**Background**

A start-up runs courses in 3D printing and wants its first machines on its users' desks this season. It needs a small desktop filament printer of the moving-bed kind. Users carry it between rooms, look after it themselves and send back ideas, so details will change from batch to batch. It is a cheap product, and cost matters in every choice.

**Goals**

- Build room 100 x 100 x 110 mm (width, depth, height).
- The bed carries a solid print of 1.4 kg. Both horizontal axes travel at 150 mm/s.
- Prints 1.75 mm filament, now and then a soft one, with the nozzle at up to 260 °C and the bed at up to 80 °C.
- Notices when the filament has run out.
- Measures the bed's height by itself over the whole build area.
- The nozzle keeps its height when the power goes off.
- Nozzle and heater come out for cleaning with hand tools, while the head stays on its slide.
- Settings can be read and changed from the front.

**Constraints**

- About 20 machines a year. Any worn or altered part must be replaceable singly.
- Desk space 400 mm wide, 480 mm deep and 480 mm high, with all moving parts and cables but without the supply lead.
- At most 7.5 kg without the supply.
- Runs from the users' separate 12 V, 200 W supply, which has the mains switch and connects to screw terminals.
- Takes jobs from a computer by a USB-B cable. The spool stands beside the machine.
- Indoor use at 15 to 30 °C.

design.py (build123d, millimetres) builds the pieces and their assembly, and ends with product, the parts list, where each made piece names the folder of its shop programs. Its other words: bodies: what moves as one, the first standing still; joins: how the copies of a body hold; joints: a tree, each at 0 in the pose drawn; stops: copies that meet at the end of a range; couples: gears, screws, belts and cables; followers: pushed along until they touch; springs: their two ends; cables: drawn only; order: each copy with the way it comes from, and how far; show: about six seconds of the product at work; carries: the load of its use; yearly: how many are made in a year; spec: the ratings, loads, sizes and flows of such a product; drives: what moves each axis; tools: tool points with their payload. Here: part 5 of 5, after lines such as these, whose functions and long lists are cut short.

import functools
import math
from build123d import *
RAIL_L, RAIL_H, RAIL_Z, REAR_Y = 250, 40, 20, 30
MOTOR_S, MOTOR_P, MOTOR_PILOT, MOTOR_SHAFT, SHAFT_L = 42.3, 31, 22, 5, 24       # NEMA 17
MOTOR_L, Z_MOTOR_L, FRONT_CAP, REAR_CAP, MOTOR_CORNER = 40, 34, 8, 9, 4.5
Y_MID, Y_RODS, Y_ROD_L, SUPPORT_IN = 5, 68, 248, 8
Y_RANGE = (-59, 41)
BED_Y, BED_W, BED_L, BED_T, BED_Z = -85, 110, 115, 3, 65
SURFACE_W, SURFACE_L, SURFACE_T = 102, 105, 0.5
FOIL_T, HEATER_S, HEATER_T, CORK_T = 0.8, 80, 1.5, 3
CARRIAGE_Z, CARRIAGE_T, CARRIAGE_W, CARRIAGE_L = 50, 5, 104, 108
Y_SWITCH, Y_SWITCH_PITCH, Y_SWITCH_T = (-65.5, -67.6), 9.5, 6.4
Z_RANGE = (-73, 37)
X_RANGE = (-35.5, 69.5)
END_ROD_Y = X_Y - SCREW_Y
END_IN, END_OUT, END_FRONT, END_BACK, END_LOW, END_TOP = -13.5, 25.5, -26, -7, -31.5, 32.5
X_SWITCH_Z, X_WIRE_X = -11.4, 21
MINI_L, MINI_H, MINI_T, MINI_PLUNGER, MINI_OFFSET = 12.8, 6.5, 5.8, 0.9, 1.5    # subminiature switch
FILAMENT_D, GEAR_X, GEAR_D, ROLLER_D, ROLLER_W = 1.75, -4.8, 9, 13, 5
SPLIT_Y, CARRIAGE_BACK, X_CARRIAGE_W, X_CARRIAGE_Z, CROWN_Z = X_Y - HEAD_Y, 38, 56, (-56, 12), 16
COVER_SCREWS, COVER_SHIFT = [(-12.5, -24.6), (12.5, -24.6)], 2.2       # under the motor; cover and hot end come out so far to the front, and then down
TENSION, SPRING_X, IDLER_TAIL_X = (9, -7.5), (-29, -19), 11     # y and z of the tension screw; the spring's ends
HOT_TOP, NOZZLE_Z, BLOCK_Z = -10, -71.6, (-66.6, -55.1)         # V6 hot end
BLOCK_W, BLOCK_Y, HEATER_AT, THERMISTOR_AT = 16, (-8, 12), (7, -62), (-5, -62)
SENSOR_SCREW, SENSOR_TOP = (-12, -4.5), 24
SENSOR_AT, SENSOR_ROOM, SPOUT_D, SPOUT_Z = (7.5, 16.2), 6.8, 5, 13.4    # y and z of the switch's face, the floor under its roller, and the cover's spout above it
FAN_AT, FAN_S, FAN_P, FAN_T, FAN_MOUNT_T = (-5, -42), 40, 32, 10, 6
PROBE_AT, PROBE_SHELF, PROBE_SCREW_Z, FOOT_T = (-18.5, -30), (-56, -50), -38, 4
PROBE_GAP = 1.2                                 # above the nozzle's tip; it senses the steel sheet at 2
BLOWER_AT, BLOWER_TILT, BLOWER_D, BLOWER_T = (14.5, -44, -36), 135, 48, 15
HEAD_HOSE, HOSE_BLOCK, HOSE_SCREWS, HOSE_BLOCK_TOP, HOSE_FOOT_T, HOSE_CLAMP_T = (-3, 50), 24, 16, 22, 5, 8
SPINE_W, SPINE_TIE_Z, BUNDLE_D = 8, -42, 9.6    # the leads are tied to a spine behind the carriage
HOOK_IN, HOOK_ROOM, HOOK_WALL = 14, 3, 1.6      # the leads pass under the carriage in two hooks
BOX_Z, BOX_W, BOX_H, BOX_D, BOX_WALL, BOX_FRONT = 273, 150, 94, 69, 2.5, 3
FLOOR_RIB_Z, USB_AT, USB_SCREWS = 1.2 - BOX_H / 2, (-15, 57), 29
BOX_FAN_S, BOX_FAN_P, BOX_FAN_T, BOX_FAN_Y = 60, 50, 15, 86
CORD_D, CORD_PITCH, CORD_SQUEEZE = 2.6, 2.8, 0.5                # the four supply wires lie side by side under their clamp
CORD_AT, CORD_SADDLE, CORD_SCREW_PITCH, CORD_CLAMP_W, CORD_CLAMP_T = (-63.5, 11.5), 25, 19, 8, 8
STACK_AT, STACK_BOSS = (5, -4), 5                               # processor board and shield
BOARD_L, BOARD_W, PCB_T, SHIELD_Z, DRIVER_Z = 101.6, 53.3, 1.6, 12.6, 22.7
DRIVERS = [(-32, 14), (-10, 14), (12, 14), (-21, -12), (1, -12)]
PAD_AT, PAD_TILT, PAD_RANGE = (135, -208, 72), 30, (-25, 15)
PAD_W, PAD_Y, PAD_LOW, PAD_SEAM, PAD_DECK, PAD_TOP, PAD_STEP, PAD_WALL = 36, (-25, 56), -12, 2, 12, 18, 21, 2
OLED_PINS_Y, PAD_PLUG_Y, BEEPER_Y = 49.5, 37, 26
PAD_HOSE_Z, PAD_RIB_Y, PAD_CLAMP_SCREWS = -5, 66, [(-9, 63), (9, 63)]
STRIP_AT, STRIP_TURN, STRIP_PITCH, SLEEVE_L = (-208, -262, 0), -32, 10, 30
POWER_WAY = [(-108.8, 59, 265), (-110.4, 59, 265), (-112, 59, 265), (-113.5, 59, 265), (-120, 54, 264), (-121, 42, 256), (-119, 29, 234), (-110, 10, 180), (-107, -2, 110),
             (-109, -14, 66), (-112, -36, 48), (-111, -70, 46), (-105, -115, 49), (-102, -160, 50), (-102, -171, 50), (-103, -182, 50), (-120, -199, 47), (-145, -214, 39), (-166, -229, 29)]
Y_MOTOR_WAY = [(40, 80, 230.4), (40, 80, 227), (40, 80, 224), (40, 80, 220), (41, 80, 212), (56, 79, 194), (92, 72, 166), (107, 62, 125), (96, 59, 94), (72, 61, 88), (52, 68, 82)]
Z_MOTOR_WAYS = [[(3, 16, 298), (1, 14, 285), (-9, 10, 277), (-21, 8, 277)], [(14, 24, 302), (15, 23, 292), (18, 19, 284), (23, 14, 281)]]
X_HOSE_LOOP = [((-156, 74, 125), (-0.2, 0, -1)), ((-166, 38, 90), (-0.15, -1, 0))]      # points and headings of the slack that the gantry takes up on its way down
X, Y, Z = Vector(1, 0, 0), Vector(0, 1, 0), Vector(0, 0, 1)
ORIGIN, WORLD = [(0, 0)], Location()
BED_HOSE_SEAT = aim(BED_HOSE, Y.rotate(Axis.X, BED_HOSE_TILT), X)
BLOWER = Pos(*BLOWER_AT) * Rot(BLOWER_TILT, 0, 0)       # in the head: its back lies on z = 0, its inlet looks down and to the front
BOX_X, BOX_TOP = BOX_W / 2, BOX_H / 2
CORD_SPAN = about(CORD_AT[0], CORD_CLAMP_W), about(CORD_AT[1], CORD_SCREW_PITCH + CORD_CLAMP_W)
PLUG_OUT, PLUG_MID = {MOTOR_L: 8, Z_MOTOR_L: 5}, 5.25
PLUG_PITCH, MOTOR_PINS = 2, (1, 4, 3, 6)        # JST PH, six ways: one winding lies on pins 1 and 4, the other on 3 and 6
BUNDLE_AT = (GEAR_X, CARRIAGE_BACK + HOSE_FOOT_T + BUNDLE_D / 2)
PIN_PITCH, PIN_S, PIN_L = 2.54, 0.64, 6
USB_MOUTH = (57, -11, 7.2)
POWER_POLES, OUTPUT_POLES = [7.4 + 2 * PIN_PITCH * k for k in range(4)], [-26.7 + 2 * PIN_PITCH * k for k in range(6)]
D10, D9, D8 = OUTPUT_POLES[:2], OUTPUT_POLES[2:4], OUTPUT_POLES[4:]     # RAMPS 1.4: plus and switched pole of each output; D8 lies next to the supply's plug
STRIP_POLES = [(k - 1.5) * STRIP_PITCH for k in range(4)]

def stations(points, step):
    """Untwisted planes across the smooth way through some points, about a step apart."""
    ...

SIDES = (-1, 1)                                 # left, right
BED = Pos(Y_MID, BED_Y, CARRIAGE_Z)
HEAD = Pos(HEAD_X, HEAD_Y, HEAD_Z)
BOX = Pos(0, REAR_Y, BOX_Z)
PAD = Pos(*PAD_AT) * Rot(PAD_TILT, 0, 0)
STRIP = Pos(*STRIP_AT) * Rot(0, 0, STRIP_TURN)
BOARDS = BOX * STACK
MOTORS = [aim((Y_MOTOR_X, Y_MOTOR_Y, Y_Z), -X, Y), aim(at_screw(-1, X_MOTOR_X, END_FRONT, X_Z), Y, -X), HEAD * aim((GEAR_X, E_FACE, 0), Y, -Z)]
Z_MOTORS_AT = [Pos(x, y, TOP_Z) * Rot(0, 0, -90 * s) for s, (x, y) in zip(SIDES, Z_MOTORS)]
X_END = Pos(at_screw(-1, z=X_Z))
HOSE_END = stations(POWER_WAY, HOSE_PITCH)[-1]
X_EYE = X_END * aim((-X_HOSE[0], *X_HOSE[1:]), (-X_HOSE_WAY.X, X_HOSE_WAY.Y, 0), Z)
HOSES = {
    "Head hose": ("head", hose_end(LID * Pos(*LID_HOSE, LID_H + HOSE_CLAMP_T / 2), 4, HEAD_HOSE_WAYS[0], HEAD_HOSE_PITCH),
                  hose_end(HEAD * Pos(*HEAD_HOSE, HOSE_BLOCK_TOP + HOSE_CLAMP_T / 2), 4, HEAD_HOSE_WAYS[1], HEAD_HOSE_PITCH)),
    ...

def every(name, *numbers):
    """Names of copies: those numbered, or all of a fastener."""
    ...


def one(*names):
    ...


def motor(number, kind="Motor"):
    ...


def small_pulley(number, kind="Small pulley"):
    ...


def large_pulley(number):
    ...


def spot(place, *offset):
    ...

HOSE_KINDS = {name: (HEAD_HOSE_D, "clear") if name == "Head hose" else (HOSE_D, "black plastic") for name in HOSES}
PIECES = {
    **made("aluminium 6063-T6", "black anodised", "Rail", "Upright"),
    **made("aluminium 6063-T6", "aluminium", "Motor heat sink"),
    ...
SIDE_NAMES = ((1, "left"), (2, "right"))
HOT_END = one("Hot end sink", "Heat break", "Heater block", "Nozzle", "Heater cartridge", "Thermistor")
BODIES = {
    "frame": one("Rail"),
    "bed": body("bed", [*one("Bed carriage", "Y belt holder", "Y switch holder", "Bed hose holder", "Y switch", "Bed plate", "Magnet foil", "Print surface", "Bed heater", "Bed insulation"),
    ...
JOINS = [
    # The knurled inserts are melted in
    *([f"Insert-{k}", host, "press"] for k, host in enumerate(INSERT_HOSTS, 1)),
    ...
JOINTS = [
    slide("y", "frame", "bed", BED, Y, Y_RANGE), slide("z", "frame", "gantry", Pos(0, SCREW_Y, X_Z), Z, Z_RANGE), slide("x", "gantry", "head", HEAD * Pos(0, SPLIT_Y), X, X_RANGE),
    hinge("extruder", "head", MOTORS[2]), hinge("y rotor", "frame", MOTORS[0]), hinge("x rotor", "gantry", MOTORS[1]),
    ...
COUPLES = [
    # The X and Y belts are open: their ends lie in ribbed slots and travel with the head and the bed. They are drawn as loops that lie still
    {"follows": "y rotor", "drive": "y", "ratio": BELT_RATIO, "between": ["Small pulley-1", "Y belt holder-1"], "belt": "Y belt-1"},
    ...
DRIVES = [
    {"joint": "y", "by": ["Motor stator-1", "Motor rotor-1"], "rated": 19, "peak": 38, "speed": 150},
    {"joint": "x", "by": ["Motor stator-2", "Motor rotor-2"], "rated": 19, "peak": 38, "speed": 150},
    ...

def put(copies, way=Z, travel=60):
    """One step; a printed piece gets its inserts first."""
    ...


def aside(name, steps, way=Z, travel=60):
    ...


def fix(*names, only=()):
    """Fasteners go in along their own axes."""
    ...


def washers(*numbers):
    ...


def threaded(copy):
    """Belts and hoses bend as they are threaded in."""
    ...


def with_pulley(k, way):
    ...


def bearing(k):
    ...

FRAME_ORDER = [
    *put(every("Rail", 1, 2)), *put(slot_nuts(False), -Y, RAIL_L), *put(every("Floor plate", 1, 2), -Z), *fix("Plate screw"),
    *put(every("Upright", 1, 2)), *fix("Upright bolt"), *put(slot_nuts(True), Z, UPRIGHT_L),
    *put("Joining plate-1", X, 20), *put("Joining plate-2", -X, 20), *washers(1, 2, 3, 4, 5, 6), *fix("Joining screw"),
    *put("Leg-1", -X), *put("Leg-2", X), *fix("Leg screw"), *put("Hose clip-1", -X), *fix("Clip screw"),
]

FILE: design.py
Y_ORDER = [
    *aside("y stage", [
        *put("Bed carriage-1"), *put(every("Y bush", 1, 2, 3), -Z), *put(every("Bush clip", 1, 2, 3), -Z), *fix("Bush clip screw"), *put("Y belt holder-1", -Z), *fix("Belt holder screw"),
        *aside("y end switch", [*put("Y switch holder-1"), *put(one("Y switch", "Y switch plunger"), -Z), *fix("Y switch washer", "Y switch screw", "Y switch nut")]),
        *put("Bed hose holder-1"), *fix("Tongue screw"), *put(every("Y rod", 1, 2), -Y, RAIL_L),
        *(step for k in (1, 2, 3, 4) for step in put([f"Rod support-{k}", f"Rod support screw-{k}"], Y if k > 2 else -Y, 20))], Z, 320),
    *fix("Support screw", "Support nut"),
    *put(every("Foot holder", 1, 2), -Z), *fix("Holder bolt"), *washers(7, 8), *fix("Holder nut", "Foot insert"), *put(every("Rubber foot", 1, 2, 3, 4), -Z), *fix("Foot screw"),
    *aside("y drive", [*put("Rear bar-1"), *put("Y motor spacer-1", Y), *put("Y motor bracket-1", Y), *fix("Y bracket bolt", "Y bracket nut"),
                       *aside("y motor", [*with_pulley(1, -X), *put("Motor heat sink-1", X)], X), *fix("Y motor washer", "Y motor screw")], Y), *fix("Rear bar screw"),
    *aside("y fork", [*put("Y fork-1"), *put("Belt stud-1", Y, 90), *put(one("Y idler", "Y idler race"), Y, 30), *fix("Y idler washer", "Y idler bolt", "Y idler nut")]),
    *put("Front bar-1", -Y, 80), *fix("Front bar screw"), *put("Belt knob-1", -Y), *threaded("Y belt-1"), *(step for k in (1, 2, 3) for step in fix("Knob nut", only=(k,))),
    *put(every("Bed spacer", 1, 2, 3, 4)), *aside("bed", [*put("Bed plate-1"), *put("Bed heater-1", -Z), *put("Bed insulation-1", -Z), *put("Magnet foil-1")]), *fix("Bed screw"), *put("Print surface-1"),
]
HEAD_ORDER = [
    *put("Extruder body-1"),
    *aside("idler", [*put("Extruder idler-1"), *put(one("Roller outer", "Roller inner"), -X, 20), *put("Roller pin-1", -Y, 30), *put("Idler sleeve-1", -Y, 30)], X, 30),
    *aside("extruder motor", [*put([*motor(3), "Motor rotor-3"]), *put(one("Drive gear", "Drive gear screw"), Y, 30)], -Y), *fix("Extruder motor screw"),
    *put("Idler spring-1", -X, 20), *fix("Tension screw"), *put(one("Filament switch", "Filament switch lever")), *put("Sensor cover-1"), *fix("Sensor cover screw"),
    # The hot end goes in from below with its cover, and comes out so for cleaning, while the motor and the body stay on the carriage
    {"group": "hot end", "steps": [*put("Extruder cover-1"), *put(HOT_END, Y, 30), *put("Hot end liner-1"), *put("Heater sock-1", -Z, 20)]}, {"put": ["@hot end"], "path": [[0, -COVER_SHIFT, 0], [0, 0, -60]]}, *fix("Cover screw"),
    *put("Fan mount-1", -X), *put(one("Head fan", "Head fan rotor"), -X), *fix("Upper fan screw", "Lower fan screw"),
    *put("Probe adapter-1", -Z), *put("Blower mount-1", -Z), *fix("Adapter screw", "Blower foot screw"), *put("Probe nut-2", -Y, 30), *put("Probe-1", -Z), *fix("Probe nut", only=(1,)),
    *aside("blower", [*put(one("Blower", "Blower wheel")), *put("Blower duct-1", -Plane(BLOWER).y_dir, 30)], Plane(BLOWER).z_dir), *fix("Blower washer", "Blower screw"),
]


def gantry_end_order(k, end):
    return [*put(end), *put(f"Z bush-{k}", Z, 30), *put(f"Z bush-{k + 2}", -Z, 30), *fix("Bush washer", "Bush screw", only=(k,)), *put(f"Nut spacer-{k}"), *put(f"Lead nut-{k}"),
            *put(every("Lead nut lock", 2 * k - 1, 2 * k), -Z), *fix("Lead nut screw", only=(2 * k - 1, 2 * k))]


GANTRY_ORDER = [
    *gantry_end_order(1, "X motor end-1"), *put(one("X switch", "X switch plunger"), X, 20), *put(every("X rod", 1, 2), X, 40), *put(every("X bush", 1, 2, 3), X, 170),
    *aside("x motor", [*with_pulley(2, Y), *put("Motor heat sink-2", -Y)], -Y), *fix("X motor screw"), *put("X hose holder-1", -Z), *fix("X hose screw"),
    *aside("idler end", [*gantry_end_order(2, "X idler end-1"),
                         *aside("tensioner", [*put("X tensioner-1"), *put("Tensioner nut-1", -Z, 15), *put("Tensioner nut-2", Z, 15), *put(one("X idler", "X idler race"), -X, 30), *fix("X idler pin")], -X, 40),
                         *fix("Tensioner screw")], X, 40),
    *threaded("X belt-1"), *put("X carriage-1", -Y), *put(every("Crown nut"), Z, 15), *put("X carriage cover-1", Y), *fix("Crown screw"), {"put": one("Cable tie"), "in_place": "tied"},
    *aside("head", HEAD_ORDER, -Y), *put("Head hose holder-1", Y), *fix("Upper body screw", "Lower body screw"), *put("Head hose clamp-1"), *fix("Hose clamp screw"),
]
Z_ORDER = [
    *put("Lower Z bracket left-1"), *put("Lower Z bracket right-1"), *fix("Lower bracket bolt", "Lower bracket screw"),
    *(step for k, side in SIDE_NAMES for step in aside(f"{side} mount", [*put(f"Screw mount {side}-1"), *bearing(k)])), *fix("Mount screw"), *put(every("Z rod", 1, 2)),
    *aside("gantry", GANTRY_ORDER, Z, 180), *put(every("Lead screw", 1, 2), Z, 200),
    *(step for k in (1, 2) for step in put([f"Collar-{k}", f"Collar screw-{k}"], Z, 80)), *put(every("Collar spacer", 1, 2), Z, 80),
    *(step for k, side in SIDE_NAMES for step in aside(f"{side} bracket", [
        *put(f"Upper Z bracket {side}-1"), *bearing(k + 2), *put(f"Upper Z cover {side}-1", -Z), *fix("Upper cover screw", "Under cover screw", only=(k,))], Z, 120)),
    *fix("Upper bracket screw"), *put(every("Pulley spacer", 1, 2)),
    *aside("top", [*put("Top bar-1"), *(step for k in (1, 2) for step in put([*motor(k, "Z motor"), f"Z motor rotor-{k}"], -Z, 40)), *fix("Z motor washer", "Z motor screw")]),
    *washers(9, 10, 11, 12), *fix("Top bolt"),
    # An endless belt is laid round its two loose pulleys, and the three go on together; the set screws lie above the top bar
    *(step for k in (1, 2) for step in aside(f"z belt {k}", [*put(large_pulley(k)), *put(small_pulley(k + 2)), *threaded(f"Z belt-{k}")])),
]
BOX_ORDER = [
    *put("Box base-1", Y), *fix("Box bolt"), *put(one("Processor board", "Processor parts"), Y, 80), *fix("Board screw"), *put("USB plug-1", -X, 10),
    *put(one("Driver shield", "Shield sockets", "Shield terminals"), Y),
    *(step for k in range(1, len(DRIVERS) + 1) for step in put([f"Stepper driver-{k}", f"Driver sink-{k}"], Y)),
    *put("USB socket-1", Y, 30), *fix("USB socket screw"), *put("Box extension-1", -X), *put("Side cover left-1", -X), *put("Side cover right-1", X), *fix("Left cover screw", "Right cover screw"),
    *put("Box lid-1"), *fix("Lid screw"), *put("Lid hose clamp-1"), *fix("Lid clamp screw"),
]
PAD_UP = Plane(PAD).z_dir
PAD_ORDER = [
    *put("Hinge base-1"), *fix("Hinge screw"),
    *aside("controller", [
        *put("Controller base-1"), *aside("controller board", [*put("Controller board-1"), *put(one("Encoder", "Encoder shaft"), PAD_UP), *put("OLED-1", PAD_UP)], PAD_UP),
        *fix("Controller board screw"), *put("Controller top-1", PAD_UP), *fix("Controller screw"), *aside("knob", [*put("Controller knob-1"), *put("Dial nut-1", -PAD_UP, 15)], PAD_UP), *fix("Dial screw"),
        *put("Controller clamp-1", PAD_UP), *fix("Controller clamp screw"),
        *aside("hinge arm", [*put("Hinge arm-1"), *fix("Pivot nut")], -X), *fix("Arm screw")], X),
    *fix("Pivot washer", "Pivot screw"),
]
WIRING_ORDER = [
    # The leads are laid and plugged while the box is open, and the slit hoses go over them.
    # The two short hoses only hang on their wires; the others are held by a rib in one of their grooves
    *(step for name in one("Z motor hose left", "Z motor hose right", "Y motor hose", "Power hose", *(f"{hose} {end} end" for hose in HOSES for end in ("near", "far"))) for step in threaded(name)),
    {"put": one("Lead tie"), "in_place": "tied"}, *put("Hose sleeve-1", HOSE_END.z_dir, 10), *put("Cord clamp-1", Y), *fix("Cord clamp screw"),
    *aside("rear cover", [*put("Box rear cover-1"), *put("Box fan holder-1", -Y), *fix("Fan hanger screw"), *put(one("Box fan", "Box fan rotor"), -Y), *fix("Box fan screw")], Y), *fix("Rear cover screw"),
    *put(one("Terminal strip", "Terminal tubes", "Terminal screws")), *put("Filament-1", Z, 110),
]


def way(body, *points, place=WORLD):
    """Points of a cable on one body; each is a point, or a point and its heading."""
    pairs = [p if len(p) == 2 else (p, None) for p in points]
    return [(body, (place * Pos(Vector(at))).position, heading and ((place * Pos(Vector(heading))).position - place.position).normalized()) for at, heading in pairs]


def headed(points):
    """A point without a heading follows its neighbours."""
    legs = [(b[1] - a[1]).normalized() for a, b in zip(points, points[1:])]
    return [(body, at, heading or (before + after).normalized()) for (body, at, heading), before, after in zip(points, [legs[0], *legs], [*legs, legs[-1]])]


def strand(points, radius, turn):
    """The way of one wire in a bundle, off its middle."""
    side, wire = Vector(3, 2, 1), []
    for body, at, heading in headed(points):
        side = (side - heading * side.dot(heading)).normalized()
        wire.append((body, at + side.rotate(Axis((0, 0, 0), heading), turn) * radius, heading))
    return wire


def inside(points, step=18, body="frame"):
    return [(body, plane.origin, plane.z_dir) for plane in stations(points, step)]


def cable(d, colour, *ways):
    return {"d": d, "finish": f"{colour} plastic", "through": [[body, [round(c, 2) for c in at], [round(c, 3) for c in heading]] for body, at, heading in headed(sum(ways, []))]}


def from_socket(u, v):
    return way("frame", ((u, v, SHIELD_Z + PCB_T + 9), Z), place=BOARDS)


def from_driver(number, core=1.5):
    return from_socket(DRIVERS[number][0] + (core - 1.5) * PIN_PITCH, DRIVERS[number][1] + 10.5)


def from_sensors(row):
    return from_socket(-46.5, -23 + 5 * row)


def from_terminal(v):
    return way("frame", ((46, v, SHIELD_Z + PCB_T + 4), X), ((53, v, SHIELD_Z + PCB_T + 4), X), place=BOARDS)


def to_motor(body, place, length, core=None):
    """One core goes to its pin, a sheathed cable to the plug's middle."""
    across = 0 if core is None else (MOTOR_PINS[core] - 3.5) * PLUG_PITCH
    return way(body, ((across, -MOTOR_S / 2 - PLUG_OUT[length], PLUG_MID - length), Y), place=place)


def on_head(*points):
    return way("head", *points, place=HEAD)


def on_bed(*points):
    return way("bed", *points, place=BED)


def in_box(*points):
    return way("frame", *points)


# Between its two ends a hose bends with its axis, and is drawn without its ribs
BENDS = {"Head hose": way("gantry", ((-172, -56, 342), (-0.1, -0.65, -0.75))), "X motor hose": way("gantry", *X_HOSE_LOOP)}


def hose_parts(name):
    """The way through a hose from the box: its near end, its bend and its far end."""
    body, near, far = HOSES[name]
    return inside(near), BENDS.get(name, []), inside(far[::-1], body=body)


def through(name):
    return sum(hose_parts(name), [])


def hose_bend(name):
    near, bend, far = hose_parts(name)
    d, finish = HOSE_KINDS[name]
    return {**cable(d, "black", near[-1:], bend, far[:1]), "finish": finish}


X_MOTOR_WAY = [*through("X motor hose"), *way("gantry", ((0, 0, -7), -Z), place=X_EYE)]
BED_WAY = [*through("Bed hose"), *way("bed", ((0, 0, -10), -Z), place=BED * Pos(0, 0, CARRIAGE_T) * BED_HOSE_SEAT)]
PAD_WAY = [*through("Controller hose"), *way("controller", ((0, PAD_Y[1] - PAD_WALL, PAD_HOSE_Z), -Y), place=PAD)]
HEAD_BUNDLE = [*way("frame", ((-46, 70, 303), (-0.2, -0.3, 1)), ((-47.8, 58.5, 329), Z)), *through("Head hose"), *on_head(((*HEAD_HOSE, 8), -Z), ((*BUNDLE_AT, SPINE_TIE_Z), -Z))]

def through_hook(x, z=X_CARRIAGE_Z[0] - HOOK_ROOM / 2):
    """From the tie on the spine, sideways behind the carriage, and under it to the front."""
    side = math.copysign(1, x - GEAR_X)
    return on_head(((x - 8 * side, 47, z + 1), (side, -0.3, -0.3)), ((x, CARRIAGE_BACK, z), -Y), ((x, SPLIT_Y, z), -Y))


UNDER_RIGHT = through_hook(18.8, -56.2) + on_head((20, 16, -55), (21, 0, -44), (21, -18, -25))
MOTOR_CORES = ("black", "#1f9a78", "#d23c32", "#2c55b8")


def z_motor_wire(side, core):
    x = 2.1 * side
    notch = way("frame", ((DRIVER_X[side], 70, 302), Z), ((DRIVER_X[side], 61, 320), (-0.1, -0.4, 1)), (DRIVER_X[side] / 2, 53, 330), ((x, 40, 330), -Y), ((x, 26, 319), -Z),
                ((x, 25.5, 310), -Z), *[((9, 24.5, 305.5), (1, 0, -0.3))] * (side > 0))
    return cable(1.4, MOTOR_CORES[core], from_driver(Z_DRIVERS[side], core), strand(notch + inside(Z_MOTOR_WAYS[side > 0], 10)[:-1], 1.1, 90 * core), to_motor("frame", Z_MOTORS_AT[side > 0], Z_MOTOR_L, core))


def to_x_switch(side):
    """The two leads part behind the switch: to the common terminal in front, and to the normally closed one behind."""
    y, eye, bend = END_ROD_Y + 0.6 * side, -END_IN - MINI_H - 2.5, 0.4 * MINI_L - 1.2
    return way("gantry", ((-X_WIRE_X, y, END_LOW), Z), ((-X_WIRE_X, y, X_SWITCH_Z - 5), Z), ((5 - X_WIRE_X, y, X_SWITCH_Z), X),
               ((eye - bend, y, X_SWITCH_Z), X), ((eye, y + side * bend, X_SWITCH_Z), Y * side), place=X_END)


def to_y_switch(side):
    """The common terminal on the right, or the normally closed one on the left."""
    return (Y_SWITCH[0] + 7.9 * side, Y_SWITCH[1] + 9.3, CARRIAGE_T - Y_SWITCH_T / 2), -Y


def to_sensor(terminal):
    """The middle terminal, or the common one above it."""
    return (0, SENSOR_AT[0] + MINI_H + 3.5, SENSOR_AT[1] - MINI_OFFSET + 0.4 * MINI_L * terminal), -Y


def under_cord_clamp(k):
    return way("frame", *(((x, CORD_SADDLE + CORD_D / 2, CORD_AT[1] + (k - 1.5) * CORD_PITCH), -X) for x in (CORD_SPAN[0][1], -BOX_X)), place=BOX)


Z_DRIVERS = {-1: 1, 1: 0}
DRIVER_X = {side: STACK_AT[0] - DRIVERS[k][0] for side, k in Z_DRIVERS.items()}

# Supply: an outside unit of 12 V and 200 W or more, with the mains switch, feeds the terminal strip; the machine has no stop button.
#   Rail 1, 12 V: poles 1 and 2, 1.5 mm2, to the shield: drivers 1.4 A standing and 1.9 A running, fans 0.4 A, the processor board's 5 V regulator 0.1 A.
#     That is 2.4 A on a 5 A fuse, which holds 4.1 A at 40 C.
#   Rail 2, 12 V: poles 3 and 4, 1.5 mm2, to the shield: the bed's heater 5 A, the hot end's 2.5 A. That is 7.5 A on an 11 A fuse, which holds 9.1 A at 40 C.
# Motors, each on its own 2 A driver by four cores of 0.25 mm2; the drivers are set to a peak of 1.4 A, those of Z to 0.6 A:
#   Z right on driver 1 and Z left on driver 2, through the lid's notch and the top bar; X on driver 3, in the hose from the left cover;
#   Y on driver 4, in the hose from the box's floor; extruder on driver 5, in the head's hose.
# Switched outputs: bed heater on D8, two wires of 1 mm2 in the bed's hose; blower on D9, in the head's hose;
#   hot end heater, 0.5 mm2, in the head's hose, from the plus pole of D8, which is rail 2, to the switched pole of D10.
# Head fan and box fan: two cores each, on the shield's 12 V pins.
# Inputs, 5 V: X switch on X-min, in the X motor's hose; Y switch on Y-min and bed thermistor on T1, in the bed's hose;
#   probe on Z-min, filament switch on X-max and hot end thermistor on T0, in the head's hose. Z is homed after X and Y, with the probe over the sheet's middle.
#   The X and Y switches lie between signal and ground with their common and normally closed terminals, and open at home.
# The job comes from a computer, by the USB socket in the box's floor.
# Controller: 5 V, ground, I2C, encoder, its switch and the beeper, on the shield's AUX pins, by eight cores in its own hose.
CABLES = [
    *(hose_bend(name) for name in HOSES),
    *(cable(CORD_D, "black", from_terminal(v), under_cord_clamp(k), strand([*in_box((-96, 59, 270)), *inside(POWER_WAY, 11), *way("frame", ((0, 0, SLEEVE_L - 3), Z), place=Location(HOSE_END))], 1.9, 90 * k),
            way("frame", ((STRIP_POLES[k], 13, 4), -Y), ((STRIP_POLES[k], 5, 4), -Y), place=STRIP)) for k, v in enumerate(POWER_POLES)),
    *(z_motor_wire(side, core) for side in SIDES for core in range(4)),
    cable(3.4, "black", from_driver(2), in_box((-22, 76, 295), (-74, 66, 294), (-94, 52, 284)), strand(X_MOTOR_WAY, 1, 0), way("gantry", (-146, -80, 154), (-142, -100, 146)), to_motor("gantry", MOTORS[1], MOTOR_L)),
    cable(3.4, "black", from_driver(3), in_box((33, 77, 256)), inside(Y_MOTOR_WAY), to_motor("frame", MOTORS[0], MOTOR_L)),
    *(cable(1.4, colour, from_driver(4, core), strand([*in_box((-8, 77, 272), (-36, 78, 287)), *HEAD_BUNDLE], 3.8, 26 * core),
            strand(UNDER_RIGHT + on_head((25, -33, -11), (31, -44, -5)), 1.1, 90 * core), to_motor("head", MOTORS[2], MOTOR_L, core)) for core, colour in enumerate(MOTOR_CORES)),
    *(cable(1.8, "#d23c32", from_terminal(pole), in_box((-56, 69, 274)), strand(HEAD_BUNDLE, 1, 180 * k), through_hook(12.4 + 1.9 * k),
            on_head((17 + k, 19, -60), (19 + k, 12, -62), ((10, HEATER_AT[0], HEATER_AT[1] + 2 * k - 1), -X))) for k, pole in enumerate((D8[0], D10[1]))),
    *(cable(1.2, colour, from_terminal(D9[k]), in_box((-58, 68, 266)), strand(HEAD_BUNDLE, 3.8, 110 + 22 * k), strand(UNDER_RIGHT, 2, 40 * k),
            on_head((30 + k, -36, -14), (43 + k, -48, -20), (46 + k, -51, -35)), way("head", ((BLOWER_D / 2, 1.3 * k, 7), -X), place=HEAD * BLOWER)) for k, colour in enumerate(("#d23c32", "black"))),
    *(cable(d, colour, from_sensors(row), in_box((38, 78, 252 + 3 * row), (-28, 81, 274 + 2 * row)), strand(HEAD_BUNDLE[:end], 3.8, 34 * row + 10), points) for d, colour, row, end, points in (
        (1.4, "white", 5, None, through_hook(-22) + on_head((-21, 14, -60), (-17, 1, -62), ((-8, *THERMISTOR_AT), X))),
        (1.8, "black", 6, None, through_hook(-29.5, -57.8) + on_head(((-37, FAN_AT[0] + FAN_S / 2, -57), -Y))),
        (2, "#8a6aa8", 7, None, through_hook(-29.5, -55) + on_head((-30.5, 20, -54.3), ((-30.5, 16.5, -47), Z), ((-30, 16.5, -25), Z), ((-29.5, 8, -17.5), -Y), ((-29.5, -24, -18.5), -Y), (-30, -38, -21), (-26.5, -44, -25.5),
                                                                 (-20.5, -39, -25), ((*PROBE_AT, NOZZLE_Z + PROBE_GAP + 35), -Z))),
        (1.1, "#d23c32", 8, -2, on_head((-2, 44, 16), ((-1.5, 36, 14.2), -Y), (-1.5, 26, 15.5), to_sensor(1))),
        (1.1, "black", 8.6, -2, on_head((0, 44, 16), ((0.5, 36, 14.2), -Y), to_sensor(0))))),
    *(cable(1.1, colour, from_sensors(9.5 + 0.2 * s), in_box((38, 80, 292 + s), (-40, 82, 294 + s), (-74, 68, 290 + s), (-94, 54, 281 + s)), strand(X_MOTOR_WAY, 2.4, 180 + 16 * s),
            way("gantry", (-143, -74 + s, 153), (-127, -71 + s, 147)), to_x_switch(s)) for s, colour in zip(SIDES, ("black", "#d23c32"))),
    *(cable(2.2, "#d23c32", from_terminal(D8[k]), in_box((-56, 60, 235)), strand(BED_WAY, 1.6, 120 * k),
            on_bed((-65 + 2 * k, 30, 14), (-57, 12 + 4 * k, 13.5), ((-HEATER_S / 2, 8 + 4 * k, BED_Z - CARRIAGE_Z - 1.2), X))) for k in (0, 1)),
    *(cable(1.4, colour, from_sensors(row), in_box((38, 77, 244 + 3 * row), (-4, 74 + row, 243), (-42, 72, 241)), strand(BED_WAY, 2.2, 200 + 50 * row), on_bed(*points)) for colour, row, points in (
        ("white", 1, ((-67, 24, 14), (-57, 3, 13.5), ((-HEATER_S / 2, -2, BED_Z - CARRIAGE_Z - 1), X))),
        ("#d23c32", 2, ((-70, 20, 11), (-68, -22, 2), to_y_switch(1))),
        ("black", 2.8, ((-71, 20, 9.5), (-72, -22, 2), to_y_switch(-1))))),
    cable(4, "black", from_sensors(3), in_box((53, 76, 251), (54, 68, 238)), PAD_WAY, way("controller", ((0, PAD_PLUG_Y + 6, PAD_SEAM - PCB_T - 2.4), -Y), place=PAD)),
    cable(4, "black", way("frame", ((USB_MOUTH[0] + 9, USB_MOUTH[1], USB_MOUTH[2] + 4.8), Z), place=BOARDS), in_box((-63, 76, 257), (-46, 88, 266), (-24, 87, 265)),
          way("frame", ((*USB_AT, BOX_WALL - BOX_TOP + 22), -Z), place=BOX)),
    cable(1.6, "black", from_sensors(4), in_box((50, 80, 264), (42, 100, 262), ((BOX_FAN_S / 2, REAR_Y + BOX_FAN_Y - 8, 258), -X))),
    cable(FILAMENT_D, "black", way("filament", ((0, 0, SENSOR_TOP + 8), Z), place=HEAD), way("head", (-10, -108, 282), (-1, -135, 288)), way("frame", (52, -204, 272), (112, -249, 262))),
]

product = {
    "name": "Moving-bed filament printer",
    "yearly": 20,
    "pieces": PIECES,
    "bodies": BODIES,
    "joins": JOINS,
    "joints": JOINTS,
    "couples": COUPLES,
    "stops": [{"joint": joint, "at": at, "between": pair} for joint, at, pair in (
        ("x", X_RANGE[1], one("X carriage", "X idler end")), ("y", Y_RANGE[1], ["Bed carriage-1", "Rod support-3"]), ("z", Z_RANGE[0], one("Nozzle", "Print surface")),
        ("z", Z_RANGE[1], one("Lead nut", "Upper Z cover left")), *(("controller", at, one("Hinge arm", "Hinge base")) for at in PAD_RANGE))],
    "followers": [{"joint": "x plunger", "between": one("X switch plunger", "X carriage"), "toward": -1}, {"joint": "y plunger", "between": one("Y switch plunger", "Front bar"), "toward": -1},
                  {"joint": "filament lever", "between": one("Filament switch lever", "Filament"), "toward": 1}],
    "springs": [{"copy": "Idler spring-1", "from": ["idler", spot(HEAD, SPRING_X[0], *TENSION)], "to": ["head", spot(HEAD, SPRING_X[1], *TENSION)]}],
    "drives": DRIVES,
    "tools": [{"on": "Nozzle-1", "at": spot(HEAD, 0, 0, NOZZLE_Z), "payload_kg": 0}, {"on": "Bed plate-1", "at": [Y_MID, BED_Y, BED_Z + BED_T + FOIL_T + SURFACE_T], "payload_kg": 1.4}],
    "carries": [{"on": ["Print surface-1"], "newtons": 14}],
    "cables": CABLES,
    "order": FRAME_ORDER + Y_ORDER + Z_ORDER + BOX_ORDER + PAD_ORDER + WIRING_ORDER,
    "show": [{"move": {"x": X_RANGE[0], "y": Y_RANGE[0], "z": Z_RANGE[0]}, "seconds": 2},
             {"move": {"x": X_RANGE[0] + 100, "extruder": 15}, "seconds": 0.8, "steady": True}, {"move": {"y": Y_RANGE[1], "extruder": 30}, "seconds": 0.8, "steady": True},
             {"move": {"x": X_RANGE[0], "extruder": 45}, "seconds": 0.8, "steady": True}, {"move": {"y": Y_RANGE[0], "extruder": 60}, "seconds": 0.8, "steady": True},
             {"move": {"x": 0, "y": 0, "z": Z_RANGE[1], "extruder": 0}, "seconds": 1.8}],
    "spec": {"grams": 5700, "volts": 12, "watts": 200, "hot": {"Heater block-1": 260, "Hot end sink-1": 45, "Bed heater-1": 80}},
}
